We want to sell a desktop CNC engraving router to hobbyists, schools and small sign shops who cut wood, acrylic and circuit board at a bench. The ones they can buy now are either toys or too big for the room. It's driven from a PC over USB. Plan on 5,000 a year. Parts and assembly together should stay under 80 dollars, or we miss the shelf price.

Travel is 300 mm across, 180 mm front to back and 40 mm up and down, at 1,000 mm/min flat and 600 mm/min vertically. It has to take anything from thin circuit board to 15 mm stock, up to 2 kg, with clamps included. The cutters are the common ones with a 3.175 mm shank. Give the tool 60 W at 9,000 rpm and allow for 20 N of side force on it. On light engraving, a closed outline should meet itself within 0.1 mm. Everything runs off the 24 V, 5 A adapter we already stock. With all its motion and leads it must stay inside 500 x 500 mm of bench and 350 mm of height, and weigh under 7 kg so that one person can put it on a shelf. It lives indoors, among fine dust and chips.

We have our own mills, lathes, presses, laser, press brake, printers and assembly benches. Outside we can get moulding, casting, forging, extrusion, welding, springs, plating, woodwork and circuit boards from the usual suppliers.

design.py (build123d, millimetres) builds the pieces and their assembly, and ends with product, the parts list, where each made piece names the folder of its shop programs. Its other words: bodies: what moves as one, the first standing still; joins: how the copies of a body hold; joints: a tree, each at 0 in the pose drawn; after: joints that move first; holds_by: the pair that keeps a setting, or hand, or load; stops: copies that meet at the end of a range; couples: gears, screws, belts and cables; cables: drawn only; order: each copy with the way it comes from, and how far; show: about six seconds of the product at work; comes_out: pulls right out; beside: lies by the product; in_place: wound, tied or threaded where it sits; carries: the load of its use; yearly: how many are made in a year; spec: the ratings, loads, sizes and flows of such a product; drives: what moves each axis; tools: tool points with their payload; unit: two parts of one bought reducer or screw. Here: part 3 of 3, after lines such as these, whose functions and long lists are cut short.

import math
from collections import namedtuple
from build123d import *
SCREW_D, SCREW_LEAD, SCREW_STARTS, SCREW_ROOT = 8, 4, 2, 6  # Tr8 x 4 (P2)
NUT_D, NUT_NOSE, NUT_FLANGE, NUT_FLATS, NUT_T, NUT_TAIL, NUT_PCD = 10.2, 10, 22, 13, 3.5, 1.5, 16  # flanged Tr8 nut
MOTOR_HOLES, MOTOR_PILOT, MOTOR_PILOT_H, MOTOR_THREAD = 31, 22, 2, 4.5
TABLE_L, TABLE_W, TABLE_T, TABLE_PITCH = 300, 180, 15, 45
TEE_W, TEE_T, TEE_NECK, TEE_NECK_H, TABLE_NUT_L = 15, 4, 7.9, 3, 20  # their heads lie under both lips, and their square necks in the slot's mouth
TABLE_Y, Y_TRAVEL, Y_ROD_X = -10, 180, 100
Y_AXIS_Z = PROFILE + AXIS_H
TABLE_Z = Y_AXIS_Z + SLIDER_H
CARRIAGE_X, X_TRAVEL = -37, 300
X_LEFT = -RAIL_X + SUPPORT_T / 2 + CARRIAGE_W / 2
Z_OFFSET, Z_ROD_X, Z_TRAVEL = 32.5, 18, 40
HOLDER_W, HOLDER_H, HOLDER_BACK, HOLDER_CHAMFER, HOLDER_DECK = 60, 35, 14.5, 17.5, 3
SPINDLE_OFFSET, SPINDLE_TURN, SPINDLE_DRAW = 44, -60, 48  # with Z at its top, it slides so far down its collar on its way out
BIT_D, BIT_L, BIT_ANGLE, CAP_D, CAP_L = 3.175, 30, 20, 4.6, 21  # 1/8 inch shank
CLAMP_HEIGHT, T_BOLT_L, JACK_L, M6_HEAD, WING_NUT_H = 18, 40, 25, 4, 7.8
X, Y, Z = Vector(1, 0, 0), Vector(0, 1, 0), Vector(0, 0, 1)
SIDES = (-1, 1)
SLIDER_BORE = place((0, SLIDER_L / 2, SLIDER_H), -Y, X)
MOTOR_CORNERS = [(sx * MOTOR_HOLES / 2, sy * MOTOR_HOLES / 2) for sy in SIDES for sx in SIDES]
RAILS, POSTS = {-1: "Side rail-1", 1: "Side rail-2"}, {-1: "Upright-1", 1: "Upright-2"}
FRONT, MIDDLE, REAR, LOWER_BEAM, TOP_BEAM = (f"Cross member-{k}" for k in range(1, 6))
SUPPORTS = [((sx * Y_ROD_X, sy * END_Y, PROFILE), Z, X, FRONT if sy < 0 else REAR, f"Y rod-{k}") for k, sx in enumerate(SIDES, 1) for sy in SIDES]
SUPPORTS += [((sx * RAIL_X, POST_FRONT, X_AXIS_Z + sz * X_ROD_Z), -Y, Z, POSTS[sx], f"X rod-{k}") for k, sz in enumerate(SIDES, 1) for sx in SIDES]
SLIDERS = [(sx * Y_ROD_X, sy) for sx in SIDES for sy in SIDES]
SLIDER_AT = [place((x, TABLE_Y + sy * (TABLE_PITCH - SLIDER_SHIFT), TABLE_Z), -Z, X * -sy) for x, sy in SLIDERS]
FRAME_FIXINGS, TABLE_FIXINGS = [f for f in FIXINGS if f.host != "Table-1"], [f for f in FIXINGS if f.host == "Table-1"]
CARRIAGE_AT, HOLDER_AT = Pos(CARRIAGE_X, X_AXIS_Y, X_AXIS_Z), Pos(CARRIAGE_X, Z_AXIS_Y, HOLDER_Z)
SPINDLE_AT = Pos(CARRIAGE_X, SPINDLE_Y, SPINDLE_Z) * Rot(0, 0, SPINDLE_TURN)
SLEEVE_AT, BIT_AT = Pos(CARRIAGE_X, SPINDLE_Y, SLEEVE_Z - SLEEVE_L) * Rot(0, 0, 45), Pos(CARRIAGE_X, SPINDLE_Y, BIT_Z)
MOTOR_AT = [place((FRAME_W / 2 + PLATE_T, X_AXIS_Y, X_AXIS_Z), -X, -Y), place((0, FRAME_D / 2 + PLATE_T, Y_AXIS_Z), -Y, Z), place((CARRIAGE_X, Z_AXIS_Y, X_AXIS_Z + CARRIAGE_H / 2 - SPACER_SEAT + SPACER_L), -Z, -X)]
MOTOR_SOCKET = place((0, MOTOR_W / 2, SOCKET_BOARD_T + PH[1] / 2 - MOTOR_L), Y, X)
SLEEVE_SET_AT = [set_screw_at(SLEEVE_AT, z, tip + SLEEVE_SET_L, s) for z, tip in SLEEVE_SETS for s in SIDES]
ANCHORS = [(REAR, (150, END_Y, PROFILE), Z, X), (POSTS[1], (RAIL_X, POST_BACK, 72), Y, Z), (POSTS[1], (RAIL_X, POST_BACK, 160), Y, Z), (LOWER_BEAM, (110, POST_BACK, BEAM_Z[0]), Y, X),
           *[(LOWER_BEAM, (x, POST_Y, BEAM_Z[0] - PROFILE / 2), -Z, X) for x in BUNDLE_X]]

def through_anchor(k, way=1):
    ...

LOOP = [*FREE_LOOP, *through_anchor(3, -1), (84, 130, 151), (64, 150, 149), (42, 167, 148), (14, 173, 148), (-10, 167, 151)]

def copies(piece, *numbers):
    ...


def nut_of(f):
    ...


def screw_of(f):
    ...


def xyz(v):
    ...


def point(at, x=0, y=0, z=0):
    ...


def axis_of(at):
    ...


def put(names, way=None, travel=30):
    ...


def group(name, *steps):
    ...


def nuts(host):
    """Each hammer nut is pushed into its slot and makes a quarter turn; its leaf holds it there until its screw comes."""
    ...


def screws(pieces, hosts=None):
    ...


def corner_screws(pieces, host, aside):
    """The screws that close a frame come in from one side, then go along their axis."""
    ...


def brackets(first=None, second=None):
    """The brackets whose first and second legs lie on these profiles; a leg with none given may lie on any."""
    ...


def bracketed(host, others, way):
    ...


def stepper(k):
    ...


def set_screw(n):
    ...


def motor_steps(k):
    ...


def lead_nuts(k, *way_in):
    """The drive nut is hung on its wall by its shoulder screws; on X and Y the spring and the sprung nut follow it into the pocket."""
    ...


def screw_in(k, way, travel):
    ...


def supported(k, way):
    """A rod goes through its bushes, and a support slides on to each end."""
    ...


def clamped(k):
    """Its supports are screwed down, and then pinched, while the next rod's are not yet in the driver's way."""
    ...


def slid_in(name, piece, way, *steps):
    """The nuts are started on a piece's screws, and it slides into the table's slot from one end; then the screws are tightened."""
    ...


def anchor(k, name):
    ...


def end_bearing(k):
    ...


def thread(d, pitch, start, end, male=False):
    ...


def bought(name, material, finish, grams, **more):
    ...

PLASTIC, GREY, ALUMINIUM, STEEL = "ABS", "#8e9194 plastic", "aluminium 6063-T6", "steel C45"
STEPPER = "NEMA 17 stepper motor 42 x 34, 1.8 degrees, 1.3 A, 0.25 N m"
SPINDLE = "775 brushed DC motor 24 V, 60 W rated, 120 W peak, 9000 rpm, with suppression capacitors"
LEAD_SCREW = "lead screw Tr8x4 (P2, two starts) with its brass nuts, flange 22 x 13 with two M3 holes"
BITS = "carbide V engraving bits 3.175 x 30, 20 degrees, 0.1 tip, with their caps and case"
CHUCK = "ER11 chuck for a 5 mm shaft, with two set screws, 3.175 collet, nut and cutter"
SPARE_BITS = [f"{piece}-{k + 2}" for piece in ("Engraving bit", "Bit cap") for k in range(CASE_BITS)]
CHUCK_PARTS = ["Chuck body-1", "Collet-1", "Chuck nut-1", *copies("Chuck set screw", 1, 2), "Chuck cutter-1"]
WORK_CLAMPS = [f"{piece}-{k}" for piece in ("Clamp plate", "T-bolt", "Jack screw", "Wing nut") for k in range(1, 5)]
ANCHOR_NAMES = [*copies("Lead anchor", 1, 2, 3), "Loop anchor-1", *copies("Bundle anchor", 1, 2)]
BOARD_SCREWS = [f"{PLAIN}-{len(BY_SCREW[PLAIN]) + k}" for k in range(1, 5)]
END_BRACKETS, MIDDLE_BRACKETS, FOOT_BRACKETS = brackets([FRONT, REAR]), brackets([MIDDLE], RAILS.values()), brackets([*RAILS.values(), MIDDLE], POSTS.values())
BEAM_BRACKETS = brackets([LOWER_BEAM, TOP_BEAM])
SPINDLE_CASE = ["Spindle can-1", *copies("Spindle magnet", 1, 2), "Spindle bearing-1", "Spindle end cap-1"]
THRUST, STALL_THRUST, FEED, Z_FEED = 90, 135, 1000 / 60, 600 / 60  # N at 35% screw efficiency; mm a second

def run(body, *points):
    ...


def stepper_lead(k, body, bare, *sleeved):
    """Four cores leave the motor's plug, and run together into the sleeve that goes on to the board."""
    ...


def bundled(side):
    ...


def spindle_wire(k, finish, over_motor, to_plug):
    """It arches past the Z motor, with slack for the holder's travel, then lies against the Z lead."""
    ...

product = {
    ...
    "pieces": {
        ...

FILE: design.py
        "Lead anchor": bought("twist-in cable clip for slot 6, with tie 2.5 x 100", "PA6", "black plastic", 0.7),
        "Loop anchor": bought("twist-in cable clip for slot 6, with tie 2.5 x 150", "PA6", "black plastic", 0.8),
        "T-bolt": bought("T-slot bolt M6x40 for slot 8, square head and neck", STEEL, "zinc steel", 16, threads=[thread(6, 1, (0, 0, -TEE_NECK_H), (0, 0, -T_BOLT_L), True)]),
        "Jack screw": {"bought": "ISO4017 M6x25", "finish": "zinc steel"},
        "Wing nut": bought("wing nut M6 with captive washer", STEEL, "zinc steel", 9, threads=[thread(6, 1, (0, 0, 0), (0, 0, WING_NUT_H))]),
        "Chuck body": bought(CHUCK, "alloy steel 42CrMo4", "steel", 36),
        "Collet": bought(CHUCK, "spring steel", "steel", 8),
        "Chuck nut": bought(CHUCK, "alloy steel 42CrMo4", "blackened steel", 11),
        "Chuck set screw": bought(CHUCK, STEEL, "blackened steel", 0.2),
        "Chuck cutter": bought(CHUCK, "tungsten carbide", "steel", 2.6),
        "Bit case": bought(BITS, "PP", "#dfe3b8 plastic", 7),
        "X rod": bought("hardened, ground and chromed shaft 10 x 400", "hardened shaft steel", "chrome", 245),
        "Y rod": bought("hardened, ground and chromed shaft 10 x 330", "hardened shaft steel", "chrome", 202),
        "Z rod": bought("hardened, ground and chromed shaft 8 x 96", "hardened shaft steel", "chrome", 38),
        "Linear bush": bought("linear ball bushing LM10UU 10 x 19 x 29", "bearing steel 100Cr6", "blackened steel", 29),
        "Z bush": bought("linear ball bushing LM8SUU 8 x 15 x 17", "bearing steel 100Cr6", "blackened steel", 10),
        "End bearing outer ring": {"bought": "BEARING 608"},
        "End bearing inner ring": {"bought": "BEARING 608"},
        "X lead screw": bought(LEAD_SCREW, "stainless steel 304", "stainless steel", 118),
        "Y lead screw": bought(LEAD_SCREW, "stainless steel 304", "stainless steel", 95),
        "Z lead screw": bought(LEAD_SCREW, "stainless steel 304", "stainless steel", 27),
        "Lead nut": bought(LEAD_SCREW, "brass C360", "brass", 9, threads=[thread(3, 0.5, (s * NUT_PCD / 2, 0, -NUT_T), (s * NUT_PCD / 2, 0, 0)) for s in SIDES]),
        "Stepper front bell": bought(STEPPER, "aluminium A380", "aluminium", 24, threads=[thread(3, 0.5, (x, y, 0), (x, y, -MOTOR_THREAD)) for x, y in MOTOR_CORNERS]),
        "Stepper stator": bought(STEPPER, "electrical steel M400-50A", "black paint", 80),
        "Stepper windings": bought(STEPPER, "copper", "copper", 30),
        "Stepper rear bell": bought(STEPPER, "aluminium A380", "aluminium", 27),
        "Stepper bearing": bought(STEPPER, "bearing steel 100Cr6", "steel", 5),
        "Stepper socket": bought(STEPPER, "PA6", "#efeee2 plastic", 1),
        "Stepper socket board": bought(STEPPER, "FR4", "#2f9e63 plastic", 0.2),
        "Stepper rotor": bought(STEPPER, STEEL, "steel", 58),
        "Spindle can": bought(SPINDLE, "steel DC01", "zinc steel", 140),
        "Spindle magnet": bought(SPINDLE, "ferrite", "dark grey paint", 32),
        "Spindle bearing": bought(SPINDLE, "bearing steel 100Cr6", "steel", 5),
        "Spindle end cap": bought(SPINDLE, "steel DC01", "zinc steel", 20),
        "Spindle armature": bought(SPINDLE, STEEL, "steel", 130),
        "Engraving bit": bought(BITS, "tungsten carbide", "steel", 2.6),
        "Bit cap": bought(BITS, "TPE", "#1c4aa8 plastic", 0.2),
        "Motor socket": bought("JST XH header, 4 ways, 3 A", "PA6", "white plastic", 0.6),
        "Spindle socket": bought("JST VH header, 2 ways, 10 A", "PA6", "white plastic", 0.8),
        "USB socket": bought("USB type B socket for circuit boards", "steel DC01", "zinc steel", 4),
        "Board plug": bought("JST XH plug, 4 ways, 3 A", "PA6", "white plastic", 0.5),
        "Spindle plug": bought("JST VH plug, 2 ways, 10 A", "PA6", "white plastic", 0.7),
        "Motor plug": bought("JST PH plug, 6 ways, 2 A", "PA6", "#efeee2 plastic", 0.4),
        "Spindle terminal": bought("insulated push-on receptacle 4.8, 10 A", "brass C260", "clear", 0.7),
    },
    "bodies": {
        "frame": ["Side rail-1"],
        "table": ["Table-1", *copies("Slider", 1, 2, 3, 4), *copies("Linear bush", 1, 2, 3, 4), "Nut seat-1", *copies("Lead nut", 2, 5), "Nut spring-2", *copies("Nut screw", 3, 4), *map(nut_of, TABLE_FIXINGS), *map(screw_of, TABLE_FIXINGS)],
        "carriage": ["Carriage-1", *copies("Linear bush", 5, 6, 7, 8), *copies("Lead nut", 1, 4), "Nut spring-1", *copies("Nut screw", 1, 2), *copies("Z rod", 1, 2), *stepper(3), "Motor plug-3", "Cable tie-1", *copies("Motor spacer", 1, 2, 3, 4), *copies("Z motor screw", 1, 2, 3, 4)],
        "holder": ["Spindle holder-1", *copies("Z bush", 1, 2, 3, 4), "Lead nut-3", *copies("Nut screw", 5, 6), "Clamp screw-1", "Clamp nut-1"],
        "spindle case": [*SPINDLE_CASE, *copies("Spindle terminal", 1, 2)],
        **{f"{a} screw": [f"Stepper rotor-{k}", f"Coupling-{k}", *copies("Coupling set screw", 2 * k - 1, 2 * k), f"{a} lead screw-1", *([f"End bearing inner ring-{k}"] if k < 3 else [])] for k, a in enumerate("XYZ", 1)},
        "spindle": ["Spindle armature-1", "Tool sleeve-1", *copies("Sleeve set screw", 1, 2, 3, 4), "Engraving bit-1", "Bit cap-1"],
    },
    "joins": [
        *[[f"Rod support-{k}", rod, "clamp"] for k, (*_, rod) in enumerate(SUPPORTS, 1)],
        *[[f"Linear bush-{k}", f"Slider-{k}", "press"] for k in range(1, 5)],
        *[[name, "Carriage-1", "press"] for name in (*copies("Linear bush", 5, 6, 7, 8), *copies("Z rod", 1, 2))],
        *[[name, "Spindle holder-1", "press"] for name in copies("Z bush", 1, 2, 3, 4)],
        *[[f"End bearing outer ring-{k}", f"{a} end block-1", "press"] for k, a in enumerate("XY", 1)],
        *[[name, host, "clamp"] for name, (host, *_) in zip(ANCHOR_NAMES, ANCHORS)],
        # A driver's two socket strips are soldered, and the module itself plugs into them
        *[[name, "Controller board-1", "solder"] for name in ("USB socket-1", *copies("Motor socket", 1, 2, 3), "Spindle socket-1", *copies("Driver module", 1, 2, 3))],
        # Plugs and terminals hold by their contact springs, and pull off by hand
        *[[f"Board plug-{k}", f"Motor socket-{k}", "press"] for k in (1, 2, 3)],
        *[[f"Motor plug-{k}", f"Stepper socket-{k}", "press"] for k in (1, 2, 3)],
        ["Spindle plug-1", "Spindle socket-1", "press"],
        *[[name, "Spindle end cap-1", "press"] for name in copies("Spindle terminal", 1, 2)],
    ],
    "joints": [
        {"name": "X", "type": "slide", "on": "frame", "moves": "carriage", "at": point(CARRIAGE_AT), "axis": [1, 0, 0], "range": [X_LEFT - CARRIAGE_X, X_LEFT + X_TRAVEL - CARRIAGE_X]},
        {"name": "Y", "type": "slide", "on": "frame", "moves": "table", "at": [0, TABLE_Y, Y_AXIS_Z], "axis": [0, 1, 0], "range": [-Y_TRAVEL / 2 - TABLE_Y, Y_TRAVEL / 2 - TABLE_Y]},
        {"name": "Z", "type": "slide", "on": "carriage", "moves": "holder", "at": point(HOLDER_AT, z=HOLDER_H / 2), "axis": [0, 0, 1], "range": [-Z_TRAVEL / 2, Z_TRAVEL / 2]},
        {"name": "spindle height", "type": "slide", "on": "holder", "moves": "spindle case", "at": point(SPINDLE_AT), "axis": [0, 0, 1], "range": [-SPINDLE_DRAW, 0],
         "after": {"Z": Z_TRAVEL / 2}, "comes_out": True, "holds_by": ["Spindle holder-1", "Spindle can-1"]},
        {"name": "spindle", "type": "hinge", "on": "spindle case", "moves": "spindle", "at": point(SPINDLE_AT), "axis": [0, 0, -1]},
        *[{"name": f"{a} screw", "type": "hinge", "on": on, "moves": f"{a} screw", "at": point(at), "axis": xyz(way)} for a, on, at, way in zip("XYZ", ("frame", "frame", "carriage"), MOTOR_AT, (X, Y, Z))],
    ],
    "stops": [
        {"joint": "X", "at": X_LEFT - CARRIAGE_X, "between": ["Carriage-1", "Rod support-5"]},
        {"joint": "X", "at": X_LEFT + X_TRAVEL - CARRIAGE_X, "between": ["Carriage-1", "Coupling-1"]},
        {"joint": "Y", "at": -Y_TRAVEL / 2 - TABLE_Y, "between": ["Slider-1", "Rod support-1"]},
        {"joint": "Y", "at": Y_TRAVEL / 2 - TABLE_Y, "between": ["Slider-2", "Rod support-2"]},
        *[{"joint": "Z", "at": s * Z_TRAVEL / 2, "between": ["Spindle holder-1", "Carriage-1"]} for s in SIDES],
        {"joint": "spindle height", "at": 0, "between": ["Spindle can-1", "Spindle holder-1"]},
    ],
    "couples": [{"follows": f"{a} screw", "drive": a, "ratio": -360 / SCREW_LEAD, "between": [f"{a} lead screw-1", f"Lead nut-{k}"], "unit": True} for k, a in enumerate("XYZ", 1)],
    "drives": [
        *[{"joint": a, "by": [f"Stepper stator-{k}", f"Stepper rotor-{k}"], "rated": THRUST, "peak": STALL_THRUST, "speed": round(Z_FEED if a == "Z" else FEED, 1)} for k, a in enumerate("XYZ", 1)],
        {"joint": "spindle", "by": ["Spindle can-1", "Spindle armature-1"], "rated": 0.055, "peak": 0.12, "speed": 9000 * 6},
    ],
    # Set against its lugs, the spindle suits the ER11 chuck, whose cutter then reaches the table, or the sleeve with work over 10.5 thick.
    # For thin work with the sleeve it is set 12 lower: the tip then goes 1.5 under the table's top, the collar still grips 20 of the motor's ring,
    # and the fan blows out through the slit and the gap round the can, 200 mm2, which is about as large as the motor's intakes.
    "tools": [{"on": "Engraving bit-1", "at": point(BIT_AT, z=-BIT_L), "payload_kg": 0}, {"on": "Table-1", "at": [0, TABLE_Y, TABLE_Z + TABLE_T], "payload_kg": 2}],
    # Supply: an outside adapter gives 24 V, 5 A to the board's barrel jack, which a 7 A fuse follows. On the board a buck
    # converter makes 12 V, 2 A for the laser socket, and a regulator makes 5 V, 0.1 A for the logic.
    # X, Y and Z steppers, 1.3 A a phase: A4988 modules A1 to A3 (2 A), XH sockets (3 A), four cores of 0.2 mm2 each.
    # Spindle, 2.5 A rated, 1.3 ohm: MOSFET Q1 (100 A) with its freewheel diode, VH socket (10 A), red and black 0.75 mm2.
    # Switched straight on it would draw 18 A, so the firmware ramps its PWM up over one second, which starts it with under 1 A.
    # The adapter carries all four motors at their rated load, 3.7 A, and its overload cut-out ends a jam of the spindle.
    # There are no brakes, encoders or limit switches. The reset button disables the three drivers and turns the spindle off.
    "cables": [
        *stepper_lead(0, "frame", [(232, 78, 226), (230, 87, 233), (225, 100, 230)], *run("frame", (213, 117, 212), (195, 124, 186), *through_anchor(2, -1), (184, 124, 143), (167, 120, 138), (147, 113.5, 137), *bundled(1), (55, 115, 136), (49, 129, 137), (48, 143, 138.5), (44, 154, 141), (34, 159, 146), (24, 154, 151))),
        *stepper_lead(1, "frame", [(-39, 199, 45), (-36, 201, 59), (-16, 203, 68), (3, 204, 68)],
                      *run("frame", (45, 204, 59), (92, 200, 49), (116, 186, 38), (128, 164, 29), *through_anchor(0), (176, 149, 33), (188, 134, 52), *through_anchor(1), (188, 125, 100), (177, 122, 121), (157, 110, 132), *bundled(-1), (46, 107, 136), (32, 121, 136.5), (26, 142, 138.5), (22, 154, 141), (12, 159, 146), (2, 154, 151))),
        *stepper_lead(2, "carriage", LOOP[:3], *run("frame", *LOOP[3:], (-22, 154, 153))),
        spindle_wire(0, "#d0202a plastic", [(-26, -9, 258), (-11, 16, 265), (-5, 47, 269), (-14, 69, 271), (-27, 83, 272)], [(-12, 171, 154.5), (-33, 164, 155), (-41, 154, 154)]),
        spindle_wire(1, "black plastic", [(-43, 11, 260), (-31, 12, 273), (-11, 21, 278), (-9, 50, 275), (-18, 71, 274), (-31, 84, 273)], [(-13, 174, 155), (-36, 167, 155), (-45, 156, 154)]),
    ],
    # Screws that bear on plastic are tightened lightly: M5 to 0.7 N m, which is 13 MPa under their washers on ABS, and M3 to 0.2 N m,
    # which is 23 MPa on glass-filled nylon. The spindle's M4 takes 0.3 N m: 17 MPa under its head, and the collar slips at 400 N.
    # The nuts' shoulder screws tighten on brass, to 0.4 N m, and leave the plastic free. Motor plates and end blocks are tightened with their slide run up to them.
    "order": [
        # The base
        put("Side rail-1"), *nuts("Side rail-1"),
        group("front member", *bracketed(FRONT, RAILS.values(), Y)), put("@front member", X),
        group("rear member", *bracketed(REAR, RAILS.values(), -Y)), put("@rear member", X),
        corner_screws(END_BRACKETS, RAILS[-1], Z),
        group("right rail", put("Side rail-2"), *nuts("Side rail-2")), put("@right rail", X), corner_screws(END_BRACKETS, RAILS[1], Z),
        group("middle member", put(MIDDLE), *nuts(MIDDLE)), put("@middle member", Z),
        *[{"put": [name], "path": [[-10 * s, -10, 0], [0, 0, 30]]} for name, s in zip(MIDDLE_BRACKETS, SIDES)],
        *[corner_screws(MIDDLE_BRACKETS, host, Z) for host in (MIDDLE, *RAILS.values())],
        put(brackets(RAILS.values()), Z), put(brackets([MIDDLE], POSTS.values()), Z), *screws(FOOT_BRACKETS, [*RAILS.values(), MIDDLE]),
        # The gantry
        group("gantry", put("Upright-1"), *nuts("Upright-1"),
              group("lower beam", *bracketed(LOWER_BEAM, POSTS.values(), Z)), put("@lower beam", X),
              group("top beam", *bracketed(TOP_BEAM, POSTS.values(), -Z)), put("@top beam", X), corner_screws(BEAM_BRACKETS, POSTS[-1], -Y),
              group("right upright", put("Upright-2"), *nuts("Upright-2")), put("@right upright", X), corner_screws(BEAM_BRACKETS, POSTS[1], -Y)),
        put("@gantry", Z, 60), *screws(FOOT_BRACKETS, POSTS.values()),
        put(copies("Brace", 1, 2), -Y), *screws(copies("Brace", 1, 2)),
        # The Y axis
        group("table", put("Table-1"), *slid_in("nut seat", "Nut seat-1", X, *lead_nuts(2, [0, 0, -30])), screw_in(2, -Y, 320),
              *[step for k, (at, (x, _)) in enumerate(zip(SLIDER_AT, SLIDERS), 1) for step in slid_in(f"slider {k}", f"Slider-{k}", X * (x / Y_ROD_X), put(f"Linear bush-{k}", -axis_of(at * SLIDER_BORE), 35))],
              *supported(1, Y)),
        put("@table", Z, 40), *clamped(1), *supported(2, Y), *clamped(2),
        group("Y motor", *motor_steps(2)), put("@Y motor", Y, 45), *screws(["Motor plate-2"]), set_screw(4),
        group("Y end block", put("Y end block-1"), end_bearing(2)), put("@Y end block", -Y), *screws(["Y end block-1"]),
        # The carriage with the Z axis, then the X axis
        group("carriage", put("Carriage-1"), put(copies("Linear bush", 5, 7), -X, 35), put(copies("Linear bush", 6, 8), X, 35), *lead_nuts(1, [0, 30, 0]),
              put(copies("Motor spacer", 1, 2, 3, 4), Z), group("Z motor", *motor_steps(3)), put("@Z motor", Z, 40),
              put(copies("Z motor screw", 1, 2, 3, 4), -Z, 120),
              group("holder", put("Spindle holder-1"), put(copies("Z bush", 1, 3), -Z), put(copies("Z bush", 2, 4), Z), *lead_nuts(3), put("Clamp nut-1", X, 10), put("Clamp screw-1", -Y, 40)),
              put("@holder", -Y, 50), put(copies("Z rod", 1, 2), -Z, 100), screw_in(3, -Z, 95), set_screw(6),
              put([*SPINDLE_CASE, "Spindle armature-1"], -Z, 90),
              *supported(3, X)),
        put("@carriage", -Y, 60), *clamped(3), *supported(4, X), *clamped(4), screw_in(1, X, 412),
        group("X motor", *motor_steps(1)), put("@X motor", X, 45), *screws(["Motor plate-1"]), set_screw(2),
        group("X end block", put("X end block-1"), end_bearing(1)), put("@X end block", -X), *screws(["X end block-1"]),
        # The tool
        put("Tool sleeve-1", -Z, 15), put(["Engraving bit-1", "Bit cap-1"], -Z, 12),
        *[put(f"Sleeve set screw-{k}", axis_of(at), 6) for k, at in enumerate(SLEEVE_SET_AT, 1)],
        # The controller and the leads
        put("Board cover-1", Y), *screws(["Board cover-1"]),
        group("controller", put("Controller board-1"), put(["USB socket-1", *copies("Motor socket", 1, 2, 3), "Spindle socket-1", *copies("Driver module", 1, 2, 3)], Y)), put("@controller", Y),
        put(BOARD_SCREWS, Y), *[anchor(k, name) for k, name in enumerate(ANCHOR_NAMES)],
        put([*copies("Board plug", 1, 2, 3), "Spindle plug-1"], Y, 12),
        *[put(f"Motor plug-{k}", axis_of(at * MOTOR_SOCKET), 10) for k, at in enumerate(MOTOR_AT, 1)],
        put(copies("Spindle terminal", 1, 2), Z, 10), {"put": copies("Cable tie", 1, 2, 3), "in_place": "tied"},
        # The accessories
        *[step for k in range(1, 5) for step in (group(f"work clamp {k}", put(f"Clamp plate-{k}"), put([f"Jack screw-{k}", f"T-bolt-{k}"], -Z, 35), put(f"Wing nut-{k}", Z)), put(f"@work clamp {k}", Z))],
        put(CHUCK_PARTS, Z), put(["Bit case-1", *SPARE_BITS], Z),
    ],
    "show": [
        {"move": {"X": -70, "Y": 70, "Z": 15, "spindle": 1440}, "seconds": 1.2},
        {"move": {"Z": -20, "spindle": 2520}, "seconds": 0.7, "steady": True},
        {"move": {"X": 140, "spindle": 4680}, "seconds": 1.4, "steady": True},
        {"move": {"Y": -50, "spindle": 6120}, "seconds": 1, "steady": True},
        {"move": {"X": -70, "spindle": 8280}, "seconds": 1.4, "steady": True},
        {"move": {"Y": 70, "spindle": 9720}, "seconds": 1, "steady": True},
        {"move": {"Z": 15, "spindle": 10800}, "seconds": 0.7, "steady": True},
        {"move": {"X": 0, "Y": 0, "Z": 0}, "seconds": 1},
    ],
    "beside": [*WORK_CLAMPS, *CHUCK_PARTS, "Bit case-1", *SPARE_BITS],
    "carries": [{"on": ["Table-1"], "newtons": 20}],
    "spec": {"grams": 6100, "volts": 24, "watts": 120, "mates": [["Motor plate-1", "NEMA 17"]],
             "loads": [{"on": "Tool sleeve-1", "newtons": 20, "way": [1, 0, 0], "at": point(SLEEVE_AT)}]},
}
